We buy by open tender for a group of water and power utilities. Crews now carry battery cabinets, pumps and switch panels up plant stairs by hand. We want a battery-powered tracked stair-climbing trolley that one person can work.

1. Volume is about 600 a year. We look for a mid-priced machine, and judge price together with upkeep.
2. It carries 310 kg. Our heaviest cabinets have their centre of weight 150 mm ahead of their back and 500 mm above their base. They can be strapped on.
3. It climbs and descends straight stairs of up to 50 degrees, with rises up to 190 mm. Most of ours are 175 mm high by 280 mm deep.
4. Fully loaded, it climbs at least 8 steps a minute on that common stair, and 500 steps on one charge. The battery is changed without tools.
5. The operator steers but never bears the load. If the operator lets go, or power fails, the trolley stops and holds on the stairs.
6. On level floors it is pushed by hand like any trolley, and turns round on a landing 1.7 m square.
7. In use on the floor it is at most 620 mm wide and 1,150 mm long. It weighs at most 80 kg.
8. The load space is at least 450 mm wide and 550 mm long, and no more than 230 mm above the floor, because loads are tipped on by hand.
9. The handle adjusts in height by at least 200 mm. For the van, the trolley folds without tools to under 550 mm high.
10. It works outdoors in rain, to IP54, and doesn't chip stair edges.
11. Our workshops replace a worn track with hand tools, leaving the motors in place.

The designer's answer:

## Where the weight falls on a stair

Places are in mm: x forward from the mast's centre line, z up from the lug tips. The operator stands uphill, behind the mast, so the front of the trolley points downhill.

The flat belt run goes from the knee roller at x -80 to the idler at x 656. That is 736 long. Common steps have their edges √(175² + 280²) = 330 apart, so it always lies on at least two.

A cabinet stands against the mast sockets at x 36, so its centre is at x 186. At 44 degrees, edges of 190 mm steps are 274 apart. The lowest one under the belt can be as far back as 656 - 274 = 382. The load's plumb line must meet the track behind that.

| Choice | Sized at the limits | Result |
|---|---|---|
| Two wheels with lifting arms | 50 mm out of balance: 3,041 N × 0.05 m = 152 N m, or 152 N at a handle 1 m away | operator bears load |
| Tracks, fixed deck | 186 + 675 × tan 44° = 838 | tips downhill |
| Tracks, deck kept level | line at 432 | tips downhill |
| Tracks, deck leaning back 12° | line at 275 | chosen |

## One hinged link for deck, mast and wheels

Deck, mast, floor wheels and castor form one platform, hinged at x -55, z 157. Closed, its wheels stand 25 below the lugs and the trolley rolls. Opened by about 15 degrees, the wheels are level with the lug tips and the tracks carry. A separate wheel jack would need a second actuator.

The deck height follows from the stack: 25 of wheel, 145 to the top of the guards, a gap of 2 and a skirt of 28 make 200 mm.

One self-locking actuator of 10 kN and 250 stroke tilts the platform from 0 to 56 degrees. Its lever is shortest when closed, at 178 mm. The cabinet then asks 3,041 N × 0.241 m = 733 N m, or 4.1 kN. The full stroke takes 25 s at 10 mm/s.

56 degrees allow the full 12 degrees of lean up to 44-degree stairs. At 50 degrees only 6 are left. On gentler stairs the controller leans the deck less, evenly down to 4 degrees at 32.

## Pulling 382 kg up 50 degrees

The belts slide on plastic guides. With friction taken as 0.2, each track pulls 382 × 9.81 × (sin 50° + 0.2 cos 50°) / 2 = 1,680 N. The sprocket's pitch radius is 47.7, so that is 80 N m.

- **Motor and reducer:** 0.48 N m × 150 × 0.67 gives 48 N m, which is too little alone. A 10:18 chain stage raises it to 83 N m. The gearbox then carries 46 N m of its rated 50.
- **Room:** each motor unit is 257 long. Two end to end need 514, and there are 404 between the side plates. They lie one behind the other, on chains of 32 and 42 links, with axes about 64 apart for gearboxes 62 across.
- **Bearings:** the chain pulls 80 / 0.0366 = 2.2 kN outside the inner shaft bearing, so the pinion has two bearings of its own and the gearbox gives only torque. The inner shaft bearing, a 6204, sees about 3.8 kN at 11 rpm.
- **Holding:** 69 N m a side through 270:1 is 0.25 N m at the motor. Each spring-applied brake holds 1 N m.
- **Beam:** a track's whole share of 1.9 kN midway between edges 330 apart gives 155 N m. The 50 × 40 × 4 tube has about 7 cm³, so 22 MPa.

The sprocket axis is 201 high, above a 190 step's edge, so the belt meets the step on its lower half. The upper run is the tight one when climbing. A four-pocket wheel on each hinge pin holds it down under the guard.

## Pieces for 600 a year

This volume suits cut, bent and welded metal. Moulds are kept for the plastic cases and small plastic fittings.

| Pieces | Material | Process |
|---|---|---|
| Chassis, platform frame, mast sockets | stainless steel 304 | sawn tube, laser-cut plate, welded; pivots reamed afterwards |
| Deck | aluminium 5052-H32, 3 mm | laser, bend |
| Uprights, rungs, sleeves, dock, lug wheels | aluminium 6063-T6 | extruded, sawn, drilled or bored |
| Sprockets, rollers, cheeks | aluminium 6061-T6 | turned or laser-cut, then milled where needed |
| Shafts, axles, pins | 42CrMo4 | turned; bearing seats ground |
| Pinions | steel C45 | turned, milled, teeth hardened |
| Belt guides | HDPE, in the wear grade UHMW-PE | sawn, milled |
| Guards, hood | steel DC01, 1.5 mm | laser, bend, powder coat |
| Handle | stainless steel 304 tube | bent |
| Battery case | PC-ABS V0 | moulded |
| Battery guides, pendant | ABS | moulded |

Belts, gear motors, actuator, chains, bearings, wheels, castor and cells are bought. The belts' rubber lugs spare the stair edges.

## Leads across the joints

Battery and pendant leads go down the mast as an 11 mm bundle, with a slack bow past the fold and the hinge. The actuator's lead turns back in a half circle, which rolls as the actuator swings. The leads end in six sealed plugs under the hood, reached through a hatch. Motors and actuator draw 2 × 8 + 12 = 28 A through a 40 A fuse.

## Building it and changing a belt

Chassis and frame are welded first. Rollers, shafts and belts follow, then motors and chains, hood, guards, platform, mast and handle.

To change a belt, the guards come off and the tension is released. The outer bearing cheek slides off after two screws. With the platform closed on its rests, the chassis hangs from the hinge, so it is set on blocks first. Then the hinge pin is drawn and the lug wheel lifts out. Motor, chain and shaft stay.

## Check against the brief

| Need | Verdict |
|---|---|
| 1. Mid price, upkeep | neither is costed; both have to be worked out |
| 2, 3. 310 kg on stairs | by the sums, no tipping downhill up to 44°. On the common stair a lean of 12° would put the load's line at 194, at times behind the uppermost edge under the flat run, and the trolley could rock back onto its sloped run. So the controller matches the lean to the stair: 4° here puts the line at 284, between edges at 250 and 326 at worst. This and the ends of a flight are to be tested. **Missed at the top of a flight** until the rear support named below is in. **Missed at 50°:** the load's line falls at 421, past the lowest edge at 408. At 50° the load must be lighter or nearer the mast, until the platform opens to 50 + 12 = 62° and brings the line to 331. That takes an actuator of longer stroke, whose room has to be worked out |
| 3. Pull at 50° | 83 N m against 80, or 82 if the rear support brings the trolley to 80 kg; a thin margin that rests on the friction, to be tested |
| 4. 8 steps a minute | met: 56 mm/s gives 10 |
| 4. 500 steps a charge | 17.5 Ah / 16 A × 10 steps a minute is about 650, without levelling; to be tested |
| 4. Battery change | met: a 5 mm pin above its left ear is drawn by hand, and it lifts out of two guides. Without the pin only the 40 N grip of its contacts would hold it, and a jolt while folded could throw it out |
| 5. Operator bears no load | by the sums, along flights up to 44°. **Missed at 50° and at the top of a flight** until the platform opens to 62° and the rear support is in |
| 5. Stop and hold | brakes sized with reserve; to be tested |
| 6. Pushed by hand | rolls with the tracks 25 mm clear of the floor; the push is to be tested |
| 6. Landing 1.7 m | met: turning about the wheel axle sweeps 1.49 m |
| 7. Width, length, mass | width and length met: 550 mm, 1,038 mm with the castor swivelled forward. The mass is 72 kg before the rear support, longer actuator and stop button; that it stays within 80 kg with them has to be worked out |
| 8. Load space | met: 520 × 654 mm, 200 mm high |
| 9. Handle, folding | met: 243 mm; under 500 mm folded |
| 10. IP54, stair edges | to be tested |
| 11. Belt change | met by the layout |

These weak spots remain:

- The tilt moves at 3 degrees a second when closed, so the operator must wait at the ends of a flight. On a landing with the platform still 36 degrees open, the load's centre is at x -165, behind the knee roller, and tips towards the operator. It stays ahead of that roller only up to 27 degrees, while at the top of a 44-degree flight its line stays behind the last edge, at 382, only from 48. So the controller holds the tracks at the foot until the platform has followed. At the top a rear support must ease the chassis over the edge meanwhile. Its room, and its weight within the 8 kg left, have to be worked out.
- There is no separate emergency stop. Releasing the stick or switching off drops the brakes. A stick can jam, so the handle needs a latching stop button. Its seat there and its lead into the sealed pendant have to be worked out.
- Each fold lock takes 28 turns of its knob.

Open points, none of them in the model below yet, and all holding up its release:

- rear support for the top of a flight
- platform opening to 62°
- stop button

design.py (build123d, millimetres) builds the pieces and their assembly, and ends with product, the parts list, where each made piece names the folder of its shop programs. Its other words: bodies: what moves as one, the first standing still; joins: how the copies of a body hold; joints: a tree, each at 0 in the pose drawn; stops: copies that meet at the end of a range; loops: pins that close a linkage; couples: gears, screws, belts and cables; rolls: how it runs on the floor; cables: drawn only; order: each copy with the way it comes from, and how far; show: about six seconds of the product at work; along: threaded on before the wire is fixed; carries: the load of its use; yearly: how many are made in a year; spec: the ratings, loads, sizes and flows of such a product; drives: what moves each axis; tools: tool points with their payload. Part 1 of 4:

FILE: design.py
"""Tracked stair-climbing trolley for 310 kg, standing on its tracks with the platform opened.

x runs forward from the mast, y to the left, z up from the lug tips. Places on platform, mast
and handle are given with the platform closed and the handle at rest; TILT and HANDLE_OUT pose them.
"""
import math
from functools import cache

from build123d import *


SIDES = (-1, 1)  # right, left
TILT, TILT_MAX = 45, 56  # platform against the tracks; the actuator's end switch ends it
HANDLE_OUT, HANDLE_LOW, HANDLE_TRAVEL = 145, -17, 243
PAYLOAD_KG = 310
LOAD_X, LEAN_BACK = 200, 12

# Track frame
TRACK_Y = 231
BEAM_W, BEAM_H, BEAM_WALL, TUBE_R = 50, 25, 4, 5
BEAM_Z, BEAM_X = 28, (-48, 617)  # its front is mitred and reaches under the idler
TRACK_BEAM_H = 40  # its upper part lies under the guard
Y_IN, Y_OUT = TRACK_Y - BEAM_W / 2, TRACK_Y + BEAM_W / 2
PLATE = 4  # gussets and tip plates
FACE_IN, FACE_OUT = Y_IN - PLATE, Y_OUT + PLATE
DRIVE, SLOPE = (-248, 201), 39  # sprocket axis; from it u runs down the sloped run and n up, square to that
HINGE, APEX_R, GUSSET_X, GUSSET_Z = (-55, 157), 25, -13, 50
SLOPE_U = (70, 192)
BLOCK_T, BLOCK_H, BLOCK_N = 20, 70, 23  # head block between the cheeks
DOWEL, DOWEL_N, DOWEL_OUT, DOWEL_DEPTH = (6, 16), 9, 5, 12  # locate the cheeks on it
SIDE_PLATE_TOP = 50
TIP_X, TIP_Z, TIP_NOSE = 583, (18, 99), (654, 56, 43)
SLOT_X = (648, 668)
BOSS_D, BOSS_L, BOSS_X = 14, 18, 600
TENSION_W, TENSION_T, TENSION_R, TENSION_SCREW = 26, 15, 7, 45
CROSS_X, CROSS_W = 150, 60
TIE_AT, TIE_W, TIE_WALL = (-39, 60), 30, 2
REST_X, REST_W, REST_Y, REST_KNEE, REST_FOOT = 467, 31, (168, 194), 60, (32, 48)
PAD_D, PAD_T, PAD_Y = 20, 4, 183

# Belt: round teeth inside, faced with nylon fabric, and lugs outside
BELT_W, BELT_PITCH, BELT_TEETH, BELT_LUGS, BELT_STRETCH = 40, 20, 111, 44, 3
BELT_L = BELT_TEETH * BELT_PITCH + BELT_STRETCH  # as tensioned
TOOTH_STEP, LUG_STEP, FIRST_LUG = BELT_L / BELT_TEETH, BELT_L / BELT_LUGS, 15
BELT_BACK, BELT_LAND, TOOTH_R = 4, 1.5, 5  # outside and inside the cords
LUG_H, LUG_FOOT, LUG_TIP = 10, 21, 11
SPROCKET_TEETH, GROOVE_R, SPROCKET_HOLES = 15, 5.5, (5, 29, 9)  # count, circle radius, diameter
PITCH_R = SPROCKET_TEETH * BELT_PITCH / math.tau
IDLER_R, KNEE_R, ROLLER_W, ROLLER_BORE = 49.5, 29.5, 44, 26
RUN_Z = LUG_H + BELT_BACK + BELT_LAND + TOOTH_R  # tooth tips of the lower run
RUN_N = -PITCH_R - BELT_BACK - LUG_H  # lug tips of the sloped run
GUIDE_Z, GUIDE_W, GUIDE_GAP = 13, 49.6, 42
GUIDE_X, GUIDE_U, LIP_END, LEAD_IN = (-55, 625), (44, 198), 581, 3  # the web runs on between the tip plates
GUIDE_SCREWS_X, GUIDE_SCREWS_U = range(-25, 606, 70), (90, 170)
GUIDE_SUNK, GUIDE_WELL, GUIDE_HOLE, GUIDE_CREEP = 3.5, 10, 5, 2  # the heads lie deeper than the 3 that the web may wear; slots let it grow with heat
POCKETS, POCKET_W = 4, (15, 24)  # the lug wheel on the hinge pin holds the tight upper run down; floor and mouth of its pockets
LUG_WHEEL_R = POCKETS * LUG_STEP / math.tau  # to the cords
AXLE_D, KNEE_SPIGOT, SLEEVE_D, AXLE_IN_BLOCK, LUG_COLLAR_D = 12, 10, 16, 9, 21
B6201, B6003, B6204 = (12, 32, 10, 18.4), (17, 35, 10, 22.8), (20, 47, 14, 28.2)  # bore, outside, width, inner ring
B6805, B6903 = (25, 37, 7, 28.8), (17, 30, 7, 21.2)
HOUSING_FIT, SHAFT_FIT = 0.02, 0.01  # interference of N7 housings and k5 shafts: only the ring that turns under its load is tight
HOUSING_PLAY, END_FLOAT = 0.014, 0.5  # H7 housings

# Drive: gear motor, 08B roller chain (ISO 606) and keyed shaft (keys to DIN 6885)
CHEEK_R, CHEEK_U, CHEEK_T = 41, 92, 10
INNER_CHEEK_U, INNER_CHEEK_T, INNER_CHEEK_LIP, INNER_SEAT = 72, 15, 41, 12
COVER_D, COVER_T, COVER_BOSS, COVER_RECESS, COVER_SCREWS = 54, 3, (36, 2), (29, 1), (12, 22.5)
SPACER_L, SPACER_D = 12, 26
SEAT_D, WHEEL_SEAT_D, COLLAR_D = 22, 19, 28
KEY_W, KEY_SUNK, KEY_HUB, KEY_L = 6, 3.5, 2.8, (25, 36)
CHAIN_PITCH, CHAIN_ROLLER, CHAIN_INNER, CHAIN_PLATE, CHAIN_PIN, CHAIN_H = 12.7, 8.51, 7.75, 1.6, (4.45, 17), 11.8
CHAIN_LINKS = {-1: 32, 1: 42}  # the motors lie one behind the other
CHAIN_ROOM = 26  # between the bearing plates; the connecting link takes 12.4 on its clip's side
WHEEL_TEETH, PINION_TEETH, TOOTH_W, WHEEL_HUB = 18, 10, 7.2, (52, 28)
PINION_NECK, PINION_SHOULDER, PINION_SCREW_Z = 26, (28, 3), 6.8  # the pinion runs in two bearings of its own: the gearbox's shaft gives only torque
WHEEL_FACE = FACE_IN - INNER_SEAT - SPACER_L
SHAFT_Y, CHAIN_Y = WHEEL_FACE - WHEEL_HUB[1] + 0.5, WHEEL_FACE - TOOTH_W / 2
MOTOR_PLATE_T, BEARING_PLATE_T, MOTOR_PLATE_R, EAR_R, HEAD_ROOM = 5, 8, 35, 10, 10.5
BEARING_PLATES_Y = (CHAIN_Y - CHAIN_ROOM / 2 - BEARING_PLATE_T, CHAIN_Y + CHAIN_ROOM / 2)
MOTOR_Y = BEARING_PLATES_Y[0] - MOTOR_PLATE_T
GEARBOX, MOTOR_CAN, MOTOR_BRAKE, ENCODER = (62, 85), (60, 125), (56, 35), (40, 12)  # diameter, length
MOTOR_PILOT, MOTOR_PCD, MOTOR_SHAFT, MOTOR_KEY = 36, 52, (14, 39), 5
POSTS, POST_D, POST_NOSE, POST_SPIGOT = ((0, 40), (35, 28), (35, -28)), 20, 14, (10, 3.5)
TAKE_UP, JACK_FACE, JACK_SCREW = (-2, 6), 52, 16  # the motor's travel in its slots; jack screws push on the lower post
MOTOR_NM, MOTOR_RPM, GEAR_RATIO, GEAR_EFFICIENCY, CHAIN_EFFICIENCY, OVERLOAD = 0.48, 3000, 150, 0.67, 0.96, 1.4

# Guards, hood and controller
SHEET, SHEET_R = 1.5, 1.5
GUARD_TOP, GUARD_X, GUARD_NOSE, GUARD_SEAM = 145, (-12, 677), 652, 140
TAB_X, TAB_W, TAB_Z, TAB_SCREW_Z = (11, 557), 25, 29, 36
GUARD_LOW, GUARD_WALL_LOW = 50.5, BEAM_Z + BEAM_H + 0.5
CAP_R, CAP_SLOPE, CAP_END, CAP_RUN, CAP_BEND_R, CAP_STEEP, CAP_LEG = 66, 22, 110, 199.4, 14, 58, 41.9
WALL_LOW, WALL_SCREW, WALL_NOTCH = -32, (137, -26), (144, -15)
INNER_SCREW, GUARD_LUG = (110, 62), (20, 20, PLATE - SHEET)
CLINCH_M3, CLINCH_M4 = (3, 4.2, 6.3, 1.5), (4, 5.4, 7.9, 2)  # thread, shank, body, height
HOOD_R, HOOD_W, HOOD_SLOPE, HOOD_TOP, HOOD_BELLY, HOOD_SCREWS_U = 46, 403, 35, 154, 215, (15, 60)
HOOD_REST, HOOD_REST_S = (24, 14), 141  # bears a hand that leans on the hood
HATCH_U, HATCH, HATCH_LAP, HATCH_SCREWS = 40, (66, 240), (7, 18), (48, 260)  # in the belly, under the controller's plugs
BOARD_L, BOARD_W, BOARD_T, BOARD_S = 250, 80, 1.6, 46  # middle at BOARD_S down the hood
TRAY_HOLES, NUT_HOLES = [[(y, s) for y in (-114, -41, 41, 114)] for s in (-3, 32)]
BOARD_HOLES = TRAY_HOLES + NUT_HOLES
BOARD_GAP, STANDOFF_L = 6, 25
GAP_PAD, GAP_PAD_AT = (110, 14, 7), (61, 12)  # leads the bridges' heat into the hood
BATTERY_V, MOTOR_A, BRAKE_A, ACTUATOR_A = 25.2, 8, 0.4, 12
TRAY_L, TRAY_W, TRAY_T, TRAY_FRONT, TRAY_SLOPE = 262, 88, 1.5, 22, 35  # its floor slopes to clear the right motor
GASKET_T, GASKET_W, GASKET_SQUEEZED = 3, 5, 2  # closed-cell foam, squeezed by a third
TRAY_DEPTH = BOARD_GAP + BOARD_T + STANDOFF_L + TRAY_T
SOCKETS_Y = {"battery": -98, "pendant": -62, "sensor": -24, "right motor": 22, "left motor": 61, "actuator": 100}  # on the board, through the tray's floor
SOCKETS_S, SOCKET_NUT, SOCKET_THREAD = -22, 4, 13
POWER_PIN_HOLE, INLET_PINS, DRIVE_PINS = 2.2, [(x, y) for x in (-4.5, 4.5) for y in (-2.6, 2.6)], [(-5, 3), (5, 3)]  # about their socket
M23, M12 = (23, 27, 20, 28, 30), (12, 15, 12, 16, 20)  # round connectors: thread, nut, body, flange, and reach of the plug's elbow
SOCKET_SIZE = {lead: M12 if lead in ("pendant", "sensor") else M23 for lead in SOCKETS_Y}
THIN_LEAD, THICK_LEAD, BUNDLE, BUNDLE_Y = 5, 8, 11, -141  # three thin leads go down the mast as a bundle
LEAD_N = -38  # the leads run along the hood's belly, under the motors
CLIP_T, CLIP_W, CLIP_REACH, CLIP_LEGS = 1.2, 10, 8, 2.6
RAM_LEAD, RAM_CLIP = (14, 34), (135, 130)  # x and z where the lead leaves the side of the actuator's gear case; x and y of its clip on the cross member
SEAL_WASHER, SEAL_SQUEEZED = (7, 3.2, 0.5), 0.4  # under every screw that enters the controller

# Platform
FRAME_Z, FRAME_H = 142, 30
SIDE_TUBE_Y, SIDE_TUBE_W, SIDE_TUBE_WALL, SIDE_TUBE_R, SIDE_TUBE_X = 186, 25, 3, 4, (-75, 640)
CROSS_TUBE_X, CROSS_TUBE_W, CROSS_TUBE_WALL, SENSOR_Y = (56, 320, 620), 40, 4, 20
VENT_D, VENT_Y = 4, 160  # let the air out of the cross tubes as they are welded
FRAME_IN = SIDE_TUBE_Y - SIDE_TUBE_W / 2
PIN_D, PIN_HEAD, HINGE_PLAY = 16, 20, 0.7  # its head lies flush in the gusset
BUSH_D, BUSH_L, BUSH_FLANGE, HINGE_BOSS = 18, 12, (24, 1), (24, 29)
BOSS_Y = FACE_IN - HINGE_PLAY - BUSH_FLANGE[1] - HINGE_BOSS[1]
DECK_X, DECK_W, DECK_T, DECK_SKIRT = (-6, 690), 520, 3, 28
DECK_Z = FRAME_Z + FRAME_H
STUDS_X, STUD, STUD_HOLE, CRUSH_SLEEVE = (120, 420), (6, 40), 7, (10, 6.4, FRAME_H - SIDE_TUBE_WALL)
BRACKET_T = 3  # rests, wheel forks and mast sockets
FORK_Y, FORK_W, FORK_L, FORK_TIP = 162, 64, 90, 22
WHEEL_AT, WHEEL_D, WHEEL_W, WHEEL_BOLT = (24, 25), 100, 50, 10
SOCKET_X, SOCKET_TOP, SOCKET_W = 36, (22, 295), 27
STOP_W, STOP_H = 12, 25
CASTOR_X, CASTOR_BOX, CASTOR_BOX_WALL, CASTOR_BOX_R, CASTOR_BASE_T = 640, (100, 120, 16), 3, 8, 8
CASTOR_H, CASTOR_TRAIL, CASTOR_HOLES, CASTOR_PLATE = 140, 38, (70, 86), (96, 114, 4)
CASTOR_RACE, CASTOR_SEAL = (76, 6), (82, 4)
CASTOR_Z = FRAME_Z - CASTOR_BOX_WALL - CASTOR_BOX[2] - CASTOR_BASE_T
LOW_PIN, TOP_PIN, EYE_PIN_D, EYE_W, LUG_T = (200, 45), (578, 153), 12, 30, 6
LUG_Y = EYE_W / 2 + 0.5
EYE_PIN_HEAD, FOLD_PIN_HEAD = (18, 3), (14, 4)
HINGE_CLIP, EYE_CLIP, FOLD_CLIP = (12, 23, 1.3), (10, 20, 1.2), (6, 12, 0.7)  # DIN 6799: groove, outside, thickness
ACTUATOR_IN, ACTUATOR_STROKE, ACTUATOR_N, ACTUATOR_SPEED = 393, 250, 10000, 10
EYE_TRIM, EYE_NUT = 4, (27, 4)  # the rod's eye is screwed in or out until the inner end switch opens as the platform meets its pads
ROD_D, RAM_W, RAM_END, GEAR_CASE_Z, RAM_MOTOR = 25, 46, 368, (20, 68), (81, 58, 243)  # motor: offset, diameter, end

# Mast
MAST_Y, UPRIGHT_D, UPRIGHT_W, UPRIGHT_WALL, UPRIGHT_Z = 160, 42, 20, 2, (184, 857)
GROOVE_W, GROOVE_DEPTH, VOID_X = 10, 1.5, 13
MAST_IN, MAST_OUT = MAST_Y - UPRIGHT_W / 2, MAST_Y + UPRIGHT_W / 2
FOLD_Z, LOCK_Z, RUNGS_Z, DOCK_Z, KNOB_Z = 198, 285, (346, 758), 386, 817
SPARE_HOLES_Z, SLEEVE_SCREWS, FOLD_PIN_D = (410, 610), 31, 8
RUNG_D, RUNG_H, DOCK_H, DOCK_WALL = 36, 18, 22, 2.5
RAIL_Z, RAIL_H, RAIL_T, RAIL_SCREWS = 493, 38, 5, (141, 10)
SLIDE_Z, SLIDE_L, SLIDE_W, SLIDE_H, SLIDE_SCREWS, SLIDE_FLOOR = 499, 136, 34, 17, 44, 29
MOUTH_L, MOUTH_FLARE = 14, (2, 1.5)  # the grooves open upward, into the outer and the inner wall
SLIDE_ROOT_R = 1.5  # in the corners of its pockets
LATCH_PIN, LATCH_AT, LATCH_DRAWN = (5, 15), (50.5, 9), 12  # crosses the left guide's groove just above the battery's ear; drawn so far, it frees the ear
SLEEVE_L, SLEEVE_WALL, SLEEVE_PLAY = 80, 3, 0.4
CAP_T, CAP_PLUG, CAP_PLAY, CAP_RIB, CAP_CRUSH = 2.5, 5, 0.2, 1.2, 0.2

# Handle
HANDLE_Y, HANDLE_D, HANDLE_WALL, HANDLE_R = 193, 25, 2, 40
LEG_Z, CRANK, CRANK_L = (540, 901), 61, 202
SETTINGS, SETTING_D, KNOB_STUD, DOG_POINT = 4, 6, 40, (5.5, 4)  # the knobs' dog points pass the legs' walls at each of four heights, and their shoulders clamp the legs
SETTING_STEP = HANDLE_TRAVEL / (SETTINGS - 1)
STOP_PIN = (4, 30)  # one on each side of each sleeve
STOP_PINS_Z = (KNOB_Z - (SLEEVE_L + STOP_PIN[0]) / 2 - HANDLE_LOW - HANDLE_TRAVEL, KNOB_Z + (SLEEVE_L + STOP_PIN[0]) / 2 - HANDLE_LOW)
GRIP_TIGHT = 0.4  # on the tube, and under saddles and pendant
GRIP_D, GRIP_L, SADDLE_Y, SADDLE_W, SADDLE_SCREW_X, SADDLE_EAR = 30, 250, 24, 15, 24, 30

# Battery: X across, Y up and Z forward, from the middle of its joint face
BATTERY_AT, BATTERY_W, BATTERY_H, BATTERY_R = (-13, 497), 262, 190, 20
TUB_DEPTH, LID_DEPTH, LID_EDGE, LOOP_DEPTH, SHELL, DRAFT = 62, 19, 4, 11, 2.5, 1
ROOT_R = SHELL / 2  # where two walls meet
LOOP_Y, LOOP_HOLE, LOOP_FOOT = 115, (41, 18), 138
LOOP_BAY = 30  # to either side; so far the wall of the loop's hole is the case's wall too
EAR_X, EAR_T, EAR_TOP, EAR_TAPER = 146, 4, 48, (8, 2)
STEP_H, BEAD_H, CONTACT_BED = 1.5, 1, 10  # a bead of sealant lies in the step of the joint and round both contacts
BATTERY_SCREWS = [(-117, 81), (0, 81), (117, 81), (-117, -80), (-45, -80), (0, -82), (45, -80), (117, -80)]
CHANNEL_W, CHANNEL_DEPTH, CHANNEL_R = 122, 28, 8  # hand room down its back
LOOP_SCREW, BOSS_H = (0, 138.5), 15
CONTACT_X, CONTACT_NECK, PANEL_X, PANEL_Z, JACK_Y, JACK_HOLE = 13, 9, 91, -29, 64, 8.2
SWITCH_HOLE, GAUGE_HOLE, PANEL_RIM, PANEL_GASKET = (22, 28), (24, 39), 2, (0.8, 0.55)  # gasket: free, squeezed
CELL_PITCH, CELL_GRID, CELL_BLOCK, CELL_AT = 19, (3, 6), (58, 115, 69), (95, -8)  # 7S5P 18650 in two humps
SENSE_LEAD, HUMP_LEAD_Y = 3, 9  # from each hump a power lead and a sense lead go to the protection board, so far above and below its middle

# Pendant: X toward its tip and Z out of the key face, from the joint face above the grip
PENDANT_LEAN, PENDANT_RISE, PENDANT_WALL = 16, 62, 2.2
PENDANT_BASE, PENDANT_DECK, KEY_FACE = GRIP_D / 2 - GRIP_TIGHT, 81, 8  # base and joystick deck are level
BODY_ROWS = [(-58, -28.5, 36, 37), (-42, -29, 59, 37.5), (0, -30, 60, 39), (30, -16, 56, 36)]  # z, rear, front, half width
HEAD_ROWS = [(-42, 20, 58, 27), (-26, 28, 104, 34), (-9, 30, 152, 41.5), (0, 30, 156, 42), (5, 30.5, 155.5, 41.5), (KEY_FACE, 32, 153, 39)]
HEAD_PLAN = [(0, 0), (0.01, 0.4), (0.08, 0.72), (0.28, 0.85), (0.6, 1), (0.82, 0.9), (0.95, 0.7), (0.99, 0.4), (1, 0)]  # share of its length and half width
BODY_CORNERS = (14, 6)  # rear, front
PENDANT_ROOT_R = PENDANT_WALL / 2  # inside, round the base and the joystick's deck
HOLLOW_AT, HOLLOW_R, HOLLOW_L, HOLLOW_LEAN = (64, 0, -54), 20, 30, 10  # for the finger, under the head
KEYS = [(106, -27, 12), (106, 0, 12), (106, 27, 12), (89, -12, 10), (89, 12, 10), (72, -20, 10), (72, 0, 10), (72, 20, 10)]
POWER_KEY, SCREEN = (143, 20, 7), (126, 17, 48)
PANEL_SEAM, SEAM_W, SEAM_DEPTH, BEZEL_W = (62, 150.5, 36.5), 0.7, 0.4, 1.6  # round the keys: rear, front, half width
RIM_GASKET, SOUNDER_VENT = (1, 0.7), (3, 5, 3)  # free, squeezed; hole, head, length
HEAD_SCREWS, BODY_SCREWS = [(141.5, -17), (141.5, 17), (94.5, 0)], [(-19, -10.5), (-19, 10.5)]
KEY_BOARD_Z, KEY_BOARD_X, SWITCH_H, SOUNDER = -3.6, 62, 5.2, (108, 14)
KEY_PLUGS = {"lead": (72, 10), "joystick": (72, -10), "screen": (123, 0)}
KEY_BOARD_CORNERS = [(KEY_BOARD_X + 5, 25.5, 5), (106, 12, 25), (134, 19, 11.5), (141, 15, 9)]  # x, y, radius
STICK_X, STICK_HOLE, STICK_PIVOT, STICK_TOP, LEAD_HOLE = -4, 22.5, 19, 46, 10
NUT_STRIP = (58, 10, 4)

CENTRED_ON_BASE = (Align.CENTER, Align.CENTER, Align.MIN)


# Geometry that several pieces share

def polar(centre, r, angle):
    return centre[0] + r * math.cos(math.radians(angle)), centre[1] + r * math.sin(math.radians(angle))


def on_slope(u, n):
    """x and z of a place given along and across the sloped run."""
    return polar(polar(DRIVE, u, -SLOPE), n, 90 - SLOPE)


def spans(circles):
    """A string drawn anticlockwise round (x, y, r) circles, r negative where it bends the other way.
    For each circle: where it arrives, how far it turns there, where it leaves, and its heading then."""
    headings = []
    for (x0, y0, r0), (x1, y1, r1) in zip(circles, [*circles[1:], circles[0]]):
        lean = max(-1, min(1, (r0 - r1) / math.hypot(x1 - x0, y1 - y0)))
        headings.append(math.degrees(math.atan2(y1 - y0, x1 - x0) + math.asin(lean)))
    turns = [(b - a) % 360 if r >= 0 else -((a - b) % 360) for (_, _, r), a, b in zip(circles, [headings[-1], *headings], headings)]
    return [(polar(c, c[2], h - t - 90), t, polar(c, c[2], h - 90), h) for c, t, h in zip(circles, turns, headings)]


def around(circles, grow=0):
    """The face inside that string; a circle of radius 0 is a sharp corner."""
    circles = [(x, y, r + grow) for x, y, r in circles]
    path, edges = spans(circles), []
    for c, (arrive, turn, leave, heading), (following, *_) in zip(circles, path, [*path[1:], path[0]]):
        if c[2]:
            edges.append(Edge.make_three_point_arc(arrive, polar(c, c[2], heading - turn / 2 - 90), leave))
        if math.dist(leave, following) > 1e-4:
            edges.append(Edge.make_line(leave, following))
    return Face(Wire(edges))


KNEE_Z = RUN_Z + KNEE_R
KNEE = (DRIVE[0] + (RUN_N + KNEE_Z - (KNEE_Z - DRIVE[1]) * math.cos(math.radians(SLOPE))) / math.sin(math.radians(SLOPE)), KNEE_Z)
HINGE_U = (HINGE[0] - DRIVE[0]) * math.cos(math.radians(SLOPE)) - (HINGE[1] - DRIVE[1]) * math.sin(math.radians(SLOPE))
BEAM_N = RUN_N + BEAM_Z
BLOCK_TOP = BEAM_N + BLOCK_H


def belt_circles(idler_x):
    """The line of the cords: round the sprocket, the knee roller and the idler, and under the lug wheel."""
    over_teeth = BELT_LAND + TOOTH_R
    return [(*DRIVE, PITCH_R), (*KNEE, KNEE_R + over_teeth), (idler_x, RUN_Z + IDLER_R, IDLER_R + over_teeth), (*HINGE, -LUG_WHEEL_R)]


def belt_stretches(idler_x):
    """Arcs and straights of that line in turn: length, start, heading at the start, radius (0 if straight)."""
    circles, out = belt_circles(idler_x), []
    path = spans(circles)
    for (_, _, r), (arrive, turn, leave, heading), (following, *_) in zip(circles, path, [*path[1:], path[0]]):
        out += [(math.radians(turn) * r, arrive, heading - turn, r), (math.dist(leave, following), leave, heading, 0)]
    return out


IDLER = (TIP_NOSE[0] + (BELT_L - sum(s[0] for s in belt_stretches(TIP_NOSE[0]))) / 2, RUN_Z + IDLER_R)  # the belt's length sets it
SHAFT_ANGLE = belt_stretches(IDLER[0])[0][2] - 90  # a groove faces the belt's first tooth
TO_LUG_WHEEL = sum(stretch[0] for stretch in belt_stretches(IDLER[0])[:-2])
LUG_WHEEL_ANGLE = belt_stretches(IDLER[0])[-2][2] + 90 - math.degrees((FIRST_LUG - TO_LUG_WHEEL) % LUG_STEP / LUG_WHEEL_R)  # a pocket faces the lug that is under it


def on_belt(s, out):
    """The place s along the cords and so far outside them, with X along the belt and Y inward."""
    for length, start, heading, r in belt_stretches(IDLER[0]):
        if s <= length:
            break
        s -= length
    turn = math.degrees(s / r) if r else 0
    at = polar(polar(start, r, heading + 90), r, heading + turn - 90) if r else polar(start, s, heading)
    return Location(polar(at, out, heading + turn - 90), heading + turn)


def pitch_radius(teeth):
    return CHAIN_PITCH / 2 / math.sin(math.pi / teeth)


@cache
def chain_run(side):
    """Place u of that side's motor, the chain's pins about the sprocket axis, and the pinion's angle."""
    big, small, links = pitch_radius(WHEEL_TEETH), pitch_radius(PINION_TEETH), CHAIN_LINKS[side]
    lean = 0
    for _ in range(20):
        wrap = PINION_TEETH * (0.5 - lean / 180)
        run = (links - wrap - WHEEL_TEETH * (0.5 + lean / 180)) / 2
        lean = math.degrees(math.atan2(big - small, run * CHAIN_PITCH))
    apart = math.hypot(run * CHAIN_PITCH, big - small)
    motor, top, bottom = polar((0, 0), apart, -SLOPE), 90 - SLOPE - lean, lean - 90 - SLOPE
    phase, pins = (top - SHAFT_ANGLE) * WHEEL_TEETH / 360 % 1, []
    for s in [k + phase for k in range(links)]:
        if s < run:
            pins.append(polar(polar((0, 0), big, top), s * CHAIN_PITCH, top - 90))
        elif s < run + wrap:
            pins.append(polar(motor, small, top - (s - run) * 360 / PINION_TEETH))
        elif s < 2 * run + wrap:
            pins.append(polar(polar(motor, small, bottom), (s - run - wrap) * CHAIN_PITCH, bottom - 90))
        else:
            pins.append(polar((0, 0), big, bottom - (s - 2 * run - wrap) * 360 / WHEEL_TEETH))
    return apart, pins, top - (phase - run) % 1 * 360 / PINION_TEETH


def motor_at(side, du=0, dn=0):
    return on_slope(chain_run(side)[0] + du, dn)


def tube_section(w, h, wall, r=TUBE_R):
    with BuildSketch() as section:
        RectangleRounded(w, h, r)
        RectangleRounded(w - 2 * wall, h - 2 * wall, max(r - wall, 0.5), mode=Mode.SUBTRACT)
    return section.sketch


def channel_section(w, h, t, r):
    """A bent U, open downward, with the outside of its web on the X axis."""
    with BuildSketch() as section:
        with Locations((0, -h)):
            RectangleRounded(w, 2 * h, r + t)
            RectangleRounded(w - 2 * t, 2 * (h - t), r, mode=Mode.SUBTRACT)
        with Locations((0, -2 * h)):
            Rectangle(2 * w, 2 * h, mode=Mode.SUBTRACT)
    return section.sketch


def angle_section(x, w, h, t, r):
    """A bent L with its outer corner at (x, 0): the web runs back by w, the leg down by h."""
    with BuildSketch() as section:
        with Locations((x - w, 0)):
            add(channel_section(2 * w, h, t, r))
            Rectangle(2 * w, 4 * h, align=(Align.MIN, Align.CENTER), mode=Mode.INTERSECT)
    return section.sketch


def turned(*profile):
    """Half a section for a revolve about Z, from (diameter, z) corners."""
    return Plane.XZ * Face(Wire.make_polygon([(d / 2, z) for d, z in profile]))


def bore(d, at, along, depth):
    """The room of a flat-ended hole that starts at a place and runs along a direction."""
    return Solid.make_cylinder(d / 2, depth, Plane(at, z_dir=along))


def drilled(d, at, along, depth):
    """The room of a blind hole with the drill's point."""
    return Plane(at, z_dir=along) * Solid.revolve(turned((0, 0), (d, 0), (d, depth), (0, depth + 0.3 * d)), 360, Axis.Z)


def tapped(d, at, along, thread, depth):
    """The room of a blind tapped hole: thread, then core hole and the drill's point."""
    core = TAP_DRILL[d]
    room = Solid.revolve(turned((0, 0), (d, 0), (d, thread), (core, thread), (core, depth), (0, depth + 0.3 * core)), 360, Axis.Z)
    return Plane(at, z_dir=along) * room


def countersunk(d, at, along, depth, through=None, sunk=0):
    """The room of a clearance hole with the seat of an ISO 10642 head."""
    head, through = 2.24 * d + 2 * sunk, through or CLEARANCE[d]
    room = Solid.revolve(turned((0, 0), (head, 0), (through, (head - through) / 2), (through, depth), (0, depth)), 360, Axis.Z)
    return Plane(at, z_dir=along) * room


def cone(d, at, z0, z1, draft=0.5):
    """A moulded boss or core pin: d across at z0, narrowing toward z1."""
    length = abs(z1 - z0)
    return Solid.make_cone(d / 2, d / 2 - length * math.tan(math.radians(draft)), length, Plane((*at, z0), z_dir=(0, 0, z1 - z0)))


def cut(*rooms):
    add(list(rooms), mode=Mode.SUBTRACT)


PITCH = {3: 0.5, 4: 0.7, 5: 0.8, 6: 1, 8: 1.25, 10: 1.5}
TAP_DRILL = {3: 2.5, 4: 3.3, 5: 4.2, 6: 5, 8: 6.8}
CLEARANCE = {3: 3.4, 4: 4.5, 5: 5.5, 6: 6.6, 8: 9, 10: 11}
M4_THREAD, M6_THREAD, M8_THREAD = (8, 11), (13, 17), (18, 23)  # blind holes: thread, core hole
M8_WASHER = (16, 8.4, 1.6)
UP, DOWN = (0, 0, 1), (0, 0, -1)


# Chassis weldment, stainless steel

def beam_holes():
    """Tapped M4: place and direction, about the middle of the tube's section."""
    z = TAB_SCREW_Z - BEAM_Z - TRACK_BEAM_H / 2
    return [((x, 0, -TRACK_BEAM_H / 2), UP) for x in GUIDE_SCREWS_X] + [((x, s * BEAM_W / 2, z), (0, -s, 0)) for x in TAB_X for s in SIDES]


def slope_beam_holes():
    u, n = WALL_SCREW
    return [((x, 0, -BEAM_H / 2), UP) for x in GUIDE_SCREWS_U] + [((u, s * BEAM_W / 2, n - BEAM_N - BEAM_H / 2), (0, -s, 0)) for s in SIDES]


def beam(ends, high, holes):
    with BuildPart() as part:
        extrude(Plane.YZ.offset(ends[0]) * tube_section(BEAM_W, high, BEAM_WALL), amount=ends[1] - ends[0])
        cut(*[bore(4, at, along, BEAM_WALL + 1) for at, along in holes])
    return part.part


def make_track_beam():
    with BuildPart() as part:
        add(beam(BEAM_X, TRACK_BEAM_H, beam_holes()))
        split(bisect_by=Plane((BEAM_X[1], 0, -TRACK_BEAM_H / 2), z_dir=(1, 0, 1)), keep=Keep.BOTTOM)
    return part.part


def make_slope_beam():
    return beam(SLOPE_U, BEAM_H, slope_beam_holes())


def head_block_holes(n):
    return [((0, s * (FACE_OUT - TRACK_Y), k * n), (0, -s, 0)) for s in SIDES for k in SIDES]


def make_head_block():
    with BuildPart() as part:
        with Locations((0, 0, BEAM_N)):
            Box(BLOCK_T, FACE_OUT - FACE_IN, BLOCK_H, align=CENTRED_ON_BASE)
        cut(*[tapped(8, at, along, *M8_THREAD) for at, along in head_block_holes(BLOCK_N)])
        cut(*[drilled(DOWEL[0], at, along, DOWEL_DEPTH) for at, along in head_block_holes(DOWEL_N)])
    return part.part


def gusset_outline(*rear):
    """Round the hinge and the knee; rear: the corners (u, n) of its upper end."""
    return around([(GUSSET_X, GUIDE_Z, 0), (GUSSET_X, GUSSET_Z, 0), (*HINGE, APEX_R), *[(*on_slope(u, n), 0) for u, n in rear], (*KNEE, KNEE_Z - GUIDE_Z)])


def make_gusset():
    with BuildPart() as part:
        extrude(gusset_outline((HINGE_U - APEX_R, RUN_N + GUIDE_Z)), amount=PLATE)
        with Locations(HINGE):
            Hole(PIN_HEAD / 2)
        with Locations(KNEE):
            Hole(AXLE_D / 2)
    return part.part


def make_side_plate():
    """The inner gusset runs on up the slope and takes the posts of either motor"""
    with BuildPart() as part:
        extrude(gusset_outline((HINGE_U - APEX_R, SIDE_PLATE_TOP), (SLOPE_U[0], SIDE_PLATE_TOP), (SLOPE_U[0], RUN_N + GUIDE_Z)), amount=PLATE)
        with Locations(HINGE):
            Hole(PIN_D / 2)
        with Locations(KNEE):
            Hole(KNEE_SPIGOT / 2)
        with Locations(*[motor_at(s, *post) for s in SIDES for post in POSTS]):
            Hole(POST_SPIGOT[0] / 2 + 0.1)
    return part.part


def make_tip_plate():
    x, z, r = TIP_NOSE
    with BuildPart() as part:
        with BuildSketch():
            Polygon((TIP_X, TIP_Z[0]), (x, TIP_Z[0]), (x, TIP_Z[1]), (TIP_X, TIP_Z[1]), align=None)
            with Locations((x, z)):
                Circle(r)
            with Locations((sum(SLOT_X) / 2, IDLER[1])):
                SlotCenterToCenter(SLOT_X[1] - SLOT_X[0], AXLE_D + 0.3, mode=Mode.SUBTRACT)
        extrude(amount=PLATE)
    return part.part


def make_tension_boss():
    with BuildPart() as part:
        revolve(turned((8, 0), (BOSS_D, 0), (BOSS_D, BOSS_L - 0.5), (BOSS_D - 1, BOSS_L), (8, BOSS_L)), Axis.Z)
    return part.part


POST_COLLAR = FACE_IN - BEARING_PLATES_Y[1] - BEARING_PLATE_T


def make_motor_post():
    """Its nose carries both bearing plates and the spacer between them, and ends 1 short of the motor plate."""
    length, (d, spigot), nose = FACE_IN - BEARING_PLATES_Y[0] - 1, POST_SPIGOT, POST_NOSE
    with BuildPart() as part:
        revolve(turned((0, -spigot), (d - 1, -spigot), (d, 0.5 - spigot), (d, 0), (POST_D, 0), (POST_D, POST_COLLAR), (nose, POST_COLLAR), (nose, length - 1), (nose - 2, length), (0, length)), Axis.Z)
        cut(tapped(8, (0, 0, length), DOWN, *M8_THREAD))
    return part.part


def make_guard_lug():
    """Stands on the side plate, beside the rear guard's inner wall."""
    w, h, t = GUARD_LUG
    with BuildPart() as part:
        with BuildSketch():
            with Locations((0, SIDE_PLATE_TOP - INNER_SCREW[1])):
                add(around([(-w / 2, 0, 0), (w / 2, 0, 0), (w / 2 - 5, h - 5, 5), (5 - w / 2, h - 5, 5)]))
            Circle(CLEARANCE[4] / 2, mode=Mode.SUBTRACT)
        extrude(amount=t)
    return part.part


def make_hood_rest():
    with BuildPart() as part:
        Box(*HOOD_REST, PLATE, align=(Align.CENTER, Align.MIN, Align.MIN))
    return part.part


def clip_screw(y, d):
    """Where the screw stands that holds a lead of that diameter at y, which is measured across the lead."""
    return y + d / 2 + CLIP_REACH


MEMBER_CLIP_HOLE = (clip_screw(RAM_CLIP[0], THICK_LEAD) - CROSS_X, BEAM_H / 2, -RAM_CLIP[1])


def make_cross_member():
    """The tapped hole in its top takes the clip of the actuator's lead."""
    with BuildPart() as part:
        extrude(tube_section(CROSS_W, BEAM_H, BEAM_WALL), amount=Y_IN, both=True)
        cut(bore(4, MEMBER_CLIP_HOLE, (0, -1, 0), BEAM_WALL + 1))
    return part.part


def make_rear_tie():
    with BuildPart() as part:
        extrude(tube_section(TIE_W, TIE_W, TIE_WALL), amount=FACE_IN, both=True)
    return part.part


def make_lower_lug():
    """Hooks over the cross member; its origin is the actuator's lower pin."""
    front, top, bottom = CROSS_X + CROSS_W / 2 - LOW_PIN[0], BEAM_Z + BEAM_H - LOW_PIN[1], BEAM_Z + 2 - LOW_PIN[1]
    with BuildPart() as part:
        extrude(around([(front, bottom, 0), (0, 0, 16), (front - 30, top + 8, 0), (front - 30, top, 0), (front, top, 0)]), amount=LUG_T)
        Hole(EYE_PIN_D / 2)
    return part.part


REST_TOP = FRAME_Z - PAD_T - BRACKET_T


def make_rest_leg():
    """X is the distance from the centre plane. Two legs and a top are welded, where one strap would hit the press brake"""
    (near, far), (low, high) = REST_Y, REST_FOOT
    with BuildPart() as part:
        with BuildSketch():
            Polygon((near, REST_TOP), (near, REST_KNEE), (near + REST_KNEE - low, low), (Y_IN, low), (Y_IN, high), (far, REST_KNEE), (far, REST_TOP), align=None)
        extrude(amount=BRACKET_T)
    return part.part


def make_rest_top():
    with BuildPart() as part:
        Box(REST_W, REST_Y[1] - REST_Y[0], BRACKET_T, align=CENTRED_ON_BASE)
    return part.part


# Running gear

def guide_section():
    """The belt slides on the web and runs between the two lips; the beam lies on the X axis."""
    half, gap, web, lip = GUIDE_W / 2, GUIDE_GAP / 2, RUN_Z - BEAM_Z, GUIDE_Z - BEAM_Z
    return [(-half, 0), (-half, lip), (-gap, lip), (-gap, web), (gap, web), (gap, lip), (half, lip), (half, 0)]


GUIDE_WEB, GUIDE_H = BEAM_Z - RUN_Z, BEAM_Z - GUIDE_Z
WELL_DEPTH = GUIDE_SUNK - (GUIDE_WELL - 2.24 * 4) / 2  # to the rim of the countersink
LONG_GUIDE_SLOTS = [(x, GUIDE_CREEP * (abs(x - sum(GUIDE_X) / 2) > GUIDE_SCREWS_X.step)) for x in GUIDE_SCREWS_X]  # the two middle screws fix it
SHORT_GUIDE_SLOTS = [(u, 0) for u in GUIDE_SCREWS_U]


def guide(ends, front, slots):
    """Both ends lead the teeth in. front: the corners of that end, from the lips to the beam; slots: place of each screw, and its play each way."""
    seat = [(GUIDE_WELL, -GUIDE_WEB), (GUIDE_WELL, WELL_DEPTH - GUIDE_WEB), (GUIDE_HOLE, WELL_DEPTH - GUIDE_WEB + (GUIDE_WELL - GUIDE_HOLE) / 2), (GUIDE_HOLE, 0)]
    with BuildPart() as part:
        with BuildSketch(Plane.YZ.offset(ends[0])):
            Polygon(*guide_section(), align=None)
        extrude(amount=ends[1] - ends[0])
        with BuildSketch(Plane.XZ):
            Polygon((ends[0], 0), (ends[0] + GUIDE_H, -GUIDE_H), *front, align=None)
        extrude(amount=GUIDE_W, both=True, mode=Mode.INTERSECT)
        for x, play in slots:
            cut(*[Pos(end, 0) * Solid.revolve(turned((0, -GUIDE_WEB), *seat, (0, 0)), 360, Axis.Z) for end in {x - play, x + play}])
            if play:
                with BuildSketch(Plane.YZ.offset(x)):
                    Polygon(*[(d / 2, z) for d, z in seat], *[(-d / 2, z) for d, z in seat[::-1]], align=None)
                extrude(amount=play, both=True, mode=Mode.SUBTRACT)
    return part.part


def make_long_guide():
    tip, nose = GUIDE_X[1], GUIDE_WEB - LEAD_IN
    return guide(GUIDE_X, [(LIP_END - LEAD_IN, -GUIDE_H), (LIP_END, LEAD_IN - GUIDE_H), (LIP_END, -GUIDE_WEB), (tip - LEAD_IN, -GUIDE_WEB), (tip, -nose), (tip - nose, 0)], LONG_GUIDE_SLOTS)


def make_short_guide():
    return guide(GUIDE_U, [(GUIDE_U[1] - GUIDE_H, -GUIDE_H), (GUIDE_U[1], 0)], SHORT_GUIDE_SLOTS)


def lug_wheel_section():
    """The lands bear on the belt's back, the pockets' floors on the lugs' tips; a pocket faces +X."""
    land, (floor, mouth) = LUG_WHEEL_R - BELT_BACK, POCKET_W
    deep, rim = land - LUG_H, math.sqrt(land ** 2 - mouth ** 2 / 4)
    with BuildSketch() as section:
        Circle(land)
        with PolarLocations(0, POCKETS):
            Polygon((deep, floor / 2), (deep, -floor / 2), (2 * rim - deep, floor / 2 - mouth), (2 * rim - deep, mouth - floor / 2), align=None, mode=Mode.SUBTRACT)
        fillet(section.vertices(), 2)
        Circle(ROLLER_BORE / 2, mode=Mode.SUBTRACT)
    return section.sketch


def make_lug_wheel():
    half, seat = ROLLER_W / 2, B6903[1] - HOUSING_FIT
    with BuildPart() as part:
        extrude(lug_wheel_section(), amount=half, both=True)
        for s in SIDES:
            revolve(turned(*[(d, s * z) for d, z in ((0, half), (seat + 1, half), (seat, half - 0.5), (seat, half - B6903[2]), (0, half - B6903[2]))]), Axis.Z, mode=Mode.SUBTRACT)
    return part.part


def make_lug_wheel_collar():
    return ring(LUG_COLLAR_D, B6903[0] + 0.2, COLLAR_L)


def roller(r):
    half, seat, deep = ROLLER_W / 2, B6201[1] - HOUSING_FIT, ROLLER_W / 2 - B6201[2]
    end = [(2 * r, half - 1), (2 * r - 2, half), (seat + 1, half), (seat, half - 0.5), (seat, deep), (ROLLER_BORE, deep)]
    with BuildPart() as part:
        revolve(turned(*end, *[(d, -z) for d, z in end[::-1]]), Axis.Z)
    return part.part


def make_idler():
    return roller(IDLER_R)


def make_knee_roller():
    return roller(KNEE_R)


AXLE_FIT = AXLE_D - 0.02
IDLER_AXLE_HALF = FACE_OUT - TRACK_Y + AXLE_IN_BLOCK
ROLLER_SLEEVE_L, COLLAR_L = ROLLER_W - 2 * B6201[2], (BEAM_W - ROLLER_W) / 2 - 0.2


def make_idler_axle():
    half = IDLER_AXLE_HALF
    with BuildPart() as part:
        Cylinder(AXLE_FIT / 2, 2 * half)
        chamfer(part.edges().filter_by(GeomType.CIRCLE), 0.5)
        cut(*[tapped(8, (0, 0, s * half), (0, 0, -s), *M8_THREAD) for s in SIDES])
    return part.part


def knee_axle_profile():
    """From the spigot in the side plate to the end that lies flush in the gusset."""
    d, end = KNEE_SPIGOT - 0.03, BEAM_W + PLATE
    return [(d - 1, 0.2 - PLATE), (d, 0.7 - PLATE), (d, 0), (AXLE_FIT - 0.6, 0), (AXLE_FIT, 0.3), (AXLE_FIT, end)]


def make_knee_axle():
    profile = knee_axle_profile()
    with BuildPart() as part:
        revolve(turned((0, profile[0][1]), *profile, (0, profile[-1][1])), Axis.Z)
        cut(tapped(6, (0, 0, profile[0][1]), UP, *M6_THREAD))
    return part.part


def ring(outside, inside, length):
    with BuildPart() as part:
        Cylinder(outside / 2, length, align=CENTRED_ON_BASE)
        Hole(inside / 2)
    return part.part


def make_roller_sleeve():
    return ring(SLEEVE_D, AXLE_D + 0.2, ROLLER_SLEEVE_L)


def make_roller_collar():
    return ring(SLEEVE_D, AXLE_D + 0.2, COLLAR_L)


def make_tension_block():
    with BuildPart() as part:
        with BuildSketch():
            RectangleRounded(TENSION_W, TENSION_W, TENSION_R)
        extrude(amount=TENSION_T)
        cut(countersunk(8, (0, 0, TENSION_T), DOWN, TENSION_T, AXLE_D))
    return part.part


def make_belt():
    circles = belt_circles(IDLER[0])
    with BuildPart() as part:
        with BuildSketch():
            add(around(circles, BELT_BACK))
            add(around(circles, -BELT_LAND), mode=Mode.SUBTRACT)
            with Locations(*[on_belt(k * TOOTH_STEP, -BELT_LAND) for k in range(BELT_TEETH)]):
                Circle(TOOTH_R)
            with Locations(*[on_belt(FIRST_LUG + k * LUG_STEP, BELT_BACK) for k in range(BELT_LUGS)]):
                Polygon((-LUG_TIP / 2, -LUG_H), (LUG_TIP / 2, -LUG_H), (LUG_FOOT / 2 + 1, 2), (-LUG_FOOT / 2 - 1, 2), align=None)
        extrude(amount=BELT_W / 2, both=True)
    return part.part


# Track drive

def sprocket_outline():
    land = PITCH_R - BELT_LAND
    with BuildSketch() as outline:
        Circle(land)
        with PolarLocations(land, SPROCKET_TEETH):
            Circle(GROOVE_R, mode=Mode.SUBTRACT)
        fillet([v for v in outline.vertices() if abs(math.hypot(v.X, v.Y) - land) < 1e-3], 2)
    return outline.sketch


def sprocket_holes():
    count, radius, _ = SPROCKET_HOLES
    return [polar((0, 0), radius, (k + 0.5) * 360 / count) for k in range(count)]


def sprocket_blank():
    d = 2 * (PITCH_R - BELT_LAND) + 0.6
    with BuildPart() as part:
        revolve(turned((d, 0), (d, BELT_W), (SEAT_D + 1, BELT_W), (SEAT_D, BELT_W - 0.5), (SEAT_D, 0.5), (SEAT_D + 1, 0)), Axis.Z)
    return part.part


def make_sprocket():
    with BuildPart() as part:
        add(sprocket_blank())
        extrude(sprocket_outline(), amount=BELT_W, mode=Mode.INTERSECT)
        Box(SEAT_D / 2 + KEY_HUB, KEY_W, BELT_W, align=(Align.MIN, Align.CENTER, Align.MIN), mode=Mode.SUBTRACT)
        with Locations(*sprocket_holes()):
            Hole(SPROCKET_HOLES[2] / 2)
    return part.part


def shaft_profile():
    """Seats of chain wheel, inner bearing and sprocket; the collar; the outer bearing's seat."""
    wheel, seat, out = WHEEL_SEAT_D - 0.02, SEAT_D - 0.02, FACE_OUT + B6003[2] - 0.5
    inner, collar, large, small = TRACK_Y - BELT_W / 2 + 0.5, TRACK_Y + BELT_W / 2, B6204[0] + SHAFT_FIT, B6003[0] + SHAFT_FIT
    steps = [(wheel - 1, SHAFT_Y), (wheel, SHAFT_Y + 0.5), (wheel, WHEEL_FACE + 0.5), (large, WHEEL_FACE + 1.5), (large, inner - 0.5), (seat, inner + 0.5), (seat, collar),
             (COLLAR_D, collar), (COLLAR_D, FACE_OUT - 2), (SEAT_D, FACE_OUT - 2), (SEAT_D, FACE_OUT), (small, FACE_OUT), (small, out - 0.5), (small - 1, out)]
    return [(d, y - SHAFT_Y) for d, y in steps]


KEYS_ON_SHAFT = [(WHEEL_SEAT_D, WHEEL_FACE - WHEEL_HUB[1] / 2 + 1 - SHAFT_Y, KEY_L[0]), (SEAT_D, TRACK_Y - SHAFT_Y, KEY_L[1])]  # seat, middle, length


def make_drive_shaft():
    profile = shaft_profile()
    with BuildPart() as part:
        revolve(turned((0, 0), *profile, (0, profile[-1][1])), Axis.Z)
        cut(tapped(6, (0, 0, 0), UP, *M6_THREAD))
        for d, z, length in KEYS_ON_SHAFT:
            with BuildSketch(Plane.YZ.offset(d / 2 - KEY_SUNK)):
                with Locations((0, z)):
                    SlotOverall(length, KEY_W, rotation=90)
            extrude(amount=KEY_W, mode=Mode.SUBTRACT)
    return part.part


def make_shaft_spacer():
    return ring(SPACER_D, B6204[0] + 0.2, SPACER_L)


INNER_BEARING_Y = FACE_IN - INNER_SEAT + B6204[2]  # its outer face


def make_sprocket_spacer():
    return ring(SPACER_D, B6204[0] + 0.2, TRACK_Y - BELT_W / 2 - INNER_BEARING_Y)


def make_end_washer():
    return ring(COLLAR_D, CLEARANCE[6], PLATE)


CHEEK_SCREWS = [(SLOPE_U[0] - BLOCK_T / 2, n) for n in (-BLOCK_N, BLOCK_N)]
CHEEK_DOWELS, DOWEL_SEAT = [(SLOPE_U[0] - BLOCK_T / 2, n) for n in (-DOWEL_N, DOWEL_N)], (DOWEL[0] + 0.03, DOWEL_OUT + 1)


def cheek_outline(r, length):
    return around([(0, 0, r), (length - 8, 8 - r, 8), (length - 8, r - 8, 8)])


def cover_screws():
    count, radius = COVER_SCREWS
    return [polar((0, 0), radius, k * 360 / count) for k in range(count)]


def make_outer_cheek():
    """With its two flush screws out it slides off its dowels and its bearing, for a change of belt."""
    with BuildPart() as part:
        extrude(cheek_outline(CHEEK_R, CHEEK_U), amount=CHEEK_T)
        seat = B6003[1] + HOUSING_PLAY
        cut(Solid.revolve(turned((0, 0), (seat + 1, 0), (seat, 0.5), (seat, CHEEK_T), (0, CHEEK_T)), 360, Axis.Z))
        cut(*[countersunk(8, (*at, CHEEK_T), DOWN, CHEEK_T) for at in CHEEK_SCREWS], *[drilled(DOWEL_SEAT[0], (*at, 0), UP, DOWEL_SEAT[1]) for at in CHEEK_DOWELS])
        with Locations(*cover_screws()):
            Hole(1.5)
    return part.part


def inner_cheek_holes():
    """Tapped M4 for the hood, in both edges so that it serves either side."""
    return [((u, s * (HOOD_R - SHEET), INNER_CHEEK_T / 2), (0, -s, 0)) for u in HOOD_SCREWS_U for s in SIDES]


def make_inner_cheek():
    """The bearing slides in from the face at z = 0; the shaft floats between this cheek's lip and the hub cover."""
    seat, wide = B6204[1] + HOUSING_PLAY, INNER_SEAT + END_FLOAT
    with BuildPart() as part:
        extrude(cheek_outline(HOOD_R - SHEET, INNER_CHEEK_U), amount=INNER_CHEEK_T)
        cut(Solid.revolve(turned((0, 0), (seat + 1, 0), (seat, 0.5), (seat, wide), (INNER_CHEEK_LIP, wide), (INNER_CHEEK_LIP, INNER_CHEEK_T), (0, INNER_CHEEK_T)), 360, Axis.Z))
        cut(*[countersunk(8, (*at, INNER_CHEEK_T), DOWN, INNER_CHEEK_T) for at in CHEEK_SCREWS], *[drilled(DOWEL_SEAT[0], (*at, 0), UP, DOWEL_SEAT[1]) for at in CHEEK_DOWELS])
        cut(*[tapped(4, at, along, *M4_THREAD) for at, along in inner_cheek_holes()])
    return part.part

def make_hub_cover():
    (boss, high), (recess, deep) = COVER_BOSS, COVER_RECESS
    with BuildPart() as part:
        revolve(turned((0, deep), (recess, deep), (recess, 0), (COVER_D, 0), (COVER_D, COVER_T), (boss, COVER_T), (boss, COVER_T + high - 0.5), (boss - 1, COVER_T + high), (0, COVER_T + high)), Axis.Z)
        cut(*[countersunk(3, (*at, COVER_T), DOWN, COVER_T) for at in cover_screws()])
    return part.part


def motor_screws():
    return [polar((0, 0), MOTOR_PCD / 2, 45 + 90 * k) for k in range(4)]


def slotted_plate(slot):
    """About the motor's axis, with a slot of that width on each post, along which the chain is tensioned."""
    (top, upper, lower), (slack, taut), r = POSTS, TAKE_UP, EAR_R / 2
    with BuildSketch() as plate:
        add(around([(0, 0, MOTOR_PLATE_R), (lower[0] - taut, lower[1], EAR_R), (JACK_FACE - r, lower[1] - r, r), (JACK_FACE - r, lower[1] + r, r),
                    (upper[0] - slack, upper[1], EAR_R), (top[0] - slack, top[1], EAR_R), (top[0] - taut, top[1], EAR_R)]))
        with Locations(*[(u - (slack + taut) / 2, n) for u, n in POSTS]):
            SlotCenterToCenter(taut - slack, slot, mode=Mode.SUBTRACT)
    return plate.sketch


def make_motor_plate():
    with BuildPart() as part:
        extrude(slotted_plate(CLEARANCE[8]), amount=MOTOR_PLATE_T)
        Hole(MOTOR_PILOT / 2 + 0.1)
        with Locations(*motor_screws()):
            Hole(CLEARANCE[5] / 2)
    return part.part


JACK_HOLE_AT, JACK_THREAD = (JACK_FACE, POSTS[2][1], BEARING_PLATE_T / 2), JACK_FACE - POSTS[2][0] + TAKE_UP[0] - POST_NOSE / 2


def make_bearing_plate():
    """One on each side of the pinion. The motor screws' heads lie in its four holes."""
    seat, t = B6805[1] + HOUSING_PLAY, BEARING_PLATE_T
    with BuildPart() as part:
        extrude(slotted_plate(POST_NOSE + 0.4), amount=t)
        revolve(turned((0, 0), (seat + 1, 0), (seat, 0.5), (seat, t - 0.5), (seat + 1, t), (0, t)), Axis.Z, mode=Mode.SUBTRACT)
        with Locations(*motor_screws()):
            Hole(HEAD_ROOM / 2)
        cut(bore(5, JACK_HOLE_AT, (-1, 0, 0), JACK_THREAD + 1))
    return part.part


def make_plate_spacer():
    return ring(POST_D, POST_NOSE + 0.2, CHAIN_ROOM)


def make_gearbox():
    d, length = GEARBOX
    with BuildPart() as part:
        revolve(turned((0, -length), (d, -length), (d, -18), (d - 1, -18), (d - 1, -17), (d, -17), (d, -1), (d - 2, 0), (MOTOR_PILOT, 0), (MOTOR_PILOT, 4), (MOTOR_SHAFT[0] + 0.1, 4), (MOTOR_SHAFT[0] + 0.1, -25), (0, -25)), Axis.Z)
        cut(*[bore(5, (*at, 0), DOWN, 11) for at in motor_screws()])
    return part.part


def make_motor():
    d, length = MOTOR_CAN
    with BuildPart() as part:
        revolve(turned((0, 0), (d, 0), (d, -8), (d - 1, -8), (d - 1, 18 - length), (d, 18 - length), (d, -length), (0, -length)), Axis.Z)
    return part.part


def make_brake():
    d, length = MOTOR_BRAKE
    with BuildPart() as part:
        revolve(turned((0, 0), (d, 0), (d, -5), (d - 8, -5), (d - 8, -9), (d, -9), (d, 2 - length), (d - 4, -length), (0, -length)), Axis.Z)
    return part.part


def make_encoder():
    d, length = ENCODER
    with BuildPart() as part:
        revolve(turned((0, 0), (d, 0), (d, 1 - length), (d - 2, -length), (0, -length)), Axis.Z)
    return part.part


def make_motor_shaft():
    d, length = MOTOR_SHAFT
    with BuildPart() as part:
        revolve(turned((0, -24.9), (d, -24.9), (d, length - 0.5), (d - 1, length), (0, length)), Axis.Z)
        with BuildSketch(Plane.YZ):
            with Locations((0, length - 14)):
                SlotOverall(22, MOTOR_KEY, rotation=90)
        extrude(amount=d / 2 + 2)
    return part.part


def tooth_rim(teeth):
    """The turned section of the teeth, about z = 0."""
    r, half = pitch_radius(teeth), TOOTH_W / 2
    tip = round(2 * r + 0.7 * CHAIN_ROLLER, 1)
    return [(tip - 10, -half), (tip, 1.2 - half), (tip, half - 1.2), (tip - 10, half)]


def tooth_outline(teeth):
    """A gap faces +X."""
    with BuildSketch() as outline:
        Circle(tooth_rim(teeth)[1][0] / 2)
        with PolarLocations(pitch_radius(teeth), teeth):
            add(around([(0, 0, CHAIN_ROLLER / 2 + 0.1), (5, -7, 0), (5, 7, 0)]), mode=Mode.SUBTRACT)
    return outline.sketch


def make_chain_wheel():
    """Teeth from z = 0, the hub beyond them."""
    (hub, length), rim = WHEEL_HUB, [(d, z + TOOTH_W / 2) for d, z in tooth_rim(WHEEL_TEETH)]
    with BuildPart() as part:
        revolve(turned((WHEEL_SEAT_D, 0), *rim, (hub, TOOTH_W), (hub, length), (WHEEL_SEAT_D, length)), Axis.Z)
        extrude(tooth_outline(WHEEL_TEETH), amount=length, mode=Mode.INTERSECT)
        Box(WHEEL_SEAT_D / 2 + KEY_HUB, KEY_W, length, align=(Align.MIN, Align.CENTER, Align.MIN), mode=Mode.SUBTRACT)
    return part.part


PINION_HALF, PINION_BORE, PINION_KEYWAY = CHAIN_ROOM / 2 + B6805[2], MOTOR_SHAFT[0] + 0.02, (MOTOR_KEY + 0.02, MOTOR_SHAFT[0] / 2 + 2.3)


def pinion_blank():
    """Alike at both ends: journal, shoulder, and a neck that clears the chain's plates."""
    journal, (shoulder, wide), seat = B6805[0] + SHAFT_FIT, PINION_SHOULDER, CHAIN_ROOM / 2
    end = [(PINION_NECK, TOOTH_W / 2), (PINION_NECK, seat - wide), (shoulder, seat - wide), (shoulder, seat), (journal, seat), (journal, PINION_HALF - 0.5), (journal - 1, PINION_HALF),
           (PINION_BORE + 1, PINION_HALF), (PINION_BORE, PINION_HALF - 0.5)]
    with BuildPart() as part:
        revolve(turned(*[(d, -z) for d, z in end[::-1]], *tooth_rim(PINION_TEETH), *end), Axis.Z)
    return part.part


def make_pinion():
    with BuildPart() as part:
        add(pinion_blank())
        extrude(tooth_outline(PINION_TEETH), amount=PINION_HALF, both=True, mode=Mode.INTERSECT)
        Box(PINION_KEYWAY[1], PINION_KEYWAY[0], 2 * PINION_HALF, align=(Align.MIN, Align.CENTER, Align.CENTER), mode=Mode.SUBTRACT)
        cut(bore(5, (0, 0, PINION_SCREW_Z), (-1, 0, 0), PINION_NECK))
    return part.part


def make_chain(side):
    pins = chain_run(side)[1]
    links = [Location(((a[0] + b[0]) / 2, (a[1] + b[1]) / 2), math.degrees(math.atan2(b[1] - a[1], b[0] - a[0]))) for a, b in zip(pins, [*pins[1:], pins[0]])]
    with BuildPart() as part:
        with Locations(*pins):
            Cylinder(CHAIN_PIN[0] / 2, CHAIN_PIN[1])
            Cylinder(CHAIN_ROLLER / 2, CHAIN_INNER)
        for layer in (0, 1):  # inner and outer plates
            inside = CHAIN_INNER / 2 + layer * (CHAIN_PLATE + 0.2)
            with BuildSketch(Plane.XY.offset(inside), Plane.XY.offset(-inside - CHAIN_PLATE)):
                with Locations(*links[layer::2]):
                    SlotCenterToCenter(CHAIN_PITCH, CHAIN_H)
            extrude(amount=CHAIN_PLATE)
    return part.part


# Guards, hood and controller

def gusset_front(z):
    """x at that height of the line one millimetre ahead of the gusset."""
    _, _, start, heading = spans([(GUSSET_X, GUSSET_Z, 1), (*HINGE, APEX_R + 1)])[0]
    return start[0] + (z - start[1]) / math.tan(math.radians(heading))


def guard_side(low, top):
    """The front guard's side view, between those heights."""
    notch_x, notch_z, bend = TIP_X - 1, TIP_Z[1] + 1, GUARD_TOP - SHEET - SHEET_R - 1
    tabs = [corner for x in TAB_X for corner in ((x - TAB_W / 2, low), (x - TAB_W / 2, TAB_Z), (x + TAB_W / 2, TAB_Z), (x + TAB_W / 2, low))]
    with BuildSketch() as side:
        Polygon((GUARD_X[0], top), (GUARD_X[0], GUARD_SEAM), (gusset_front(GUARD_SEAM), GUARD_SEAM), (gusset_front(low), low), *tabs,
                (notch_x, low), (notch_x, notch_z), (GUARD_NOSE, notch_z), (GUARD_X[1], bend), (GUARD_X[1], top), align=None)
        with Locations(*[(x, TAB_SCREW_Z) for x in TAB_X]):
            Circle(CLEARANCE[4] / 2, mode=Mode.SUBTRACT)
    return side.sketch
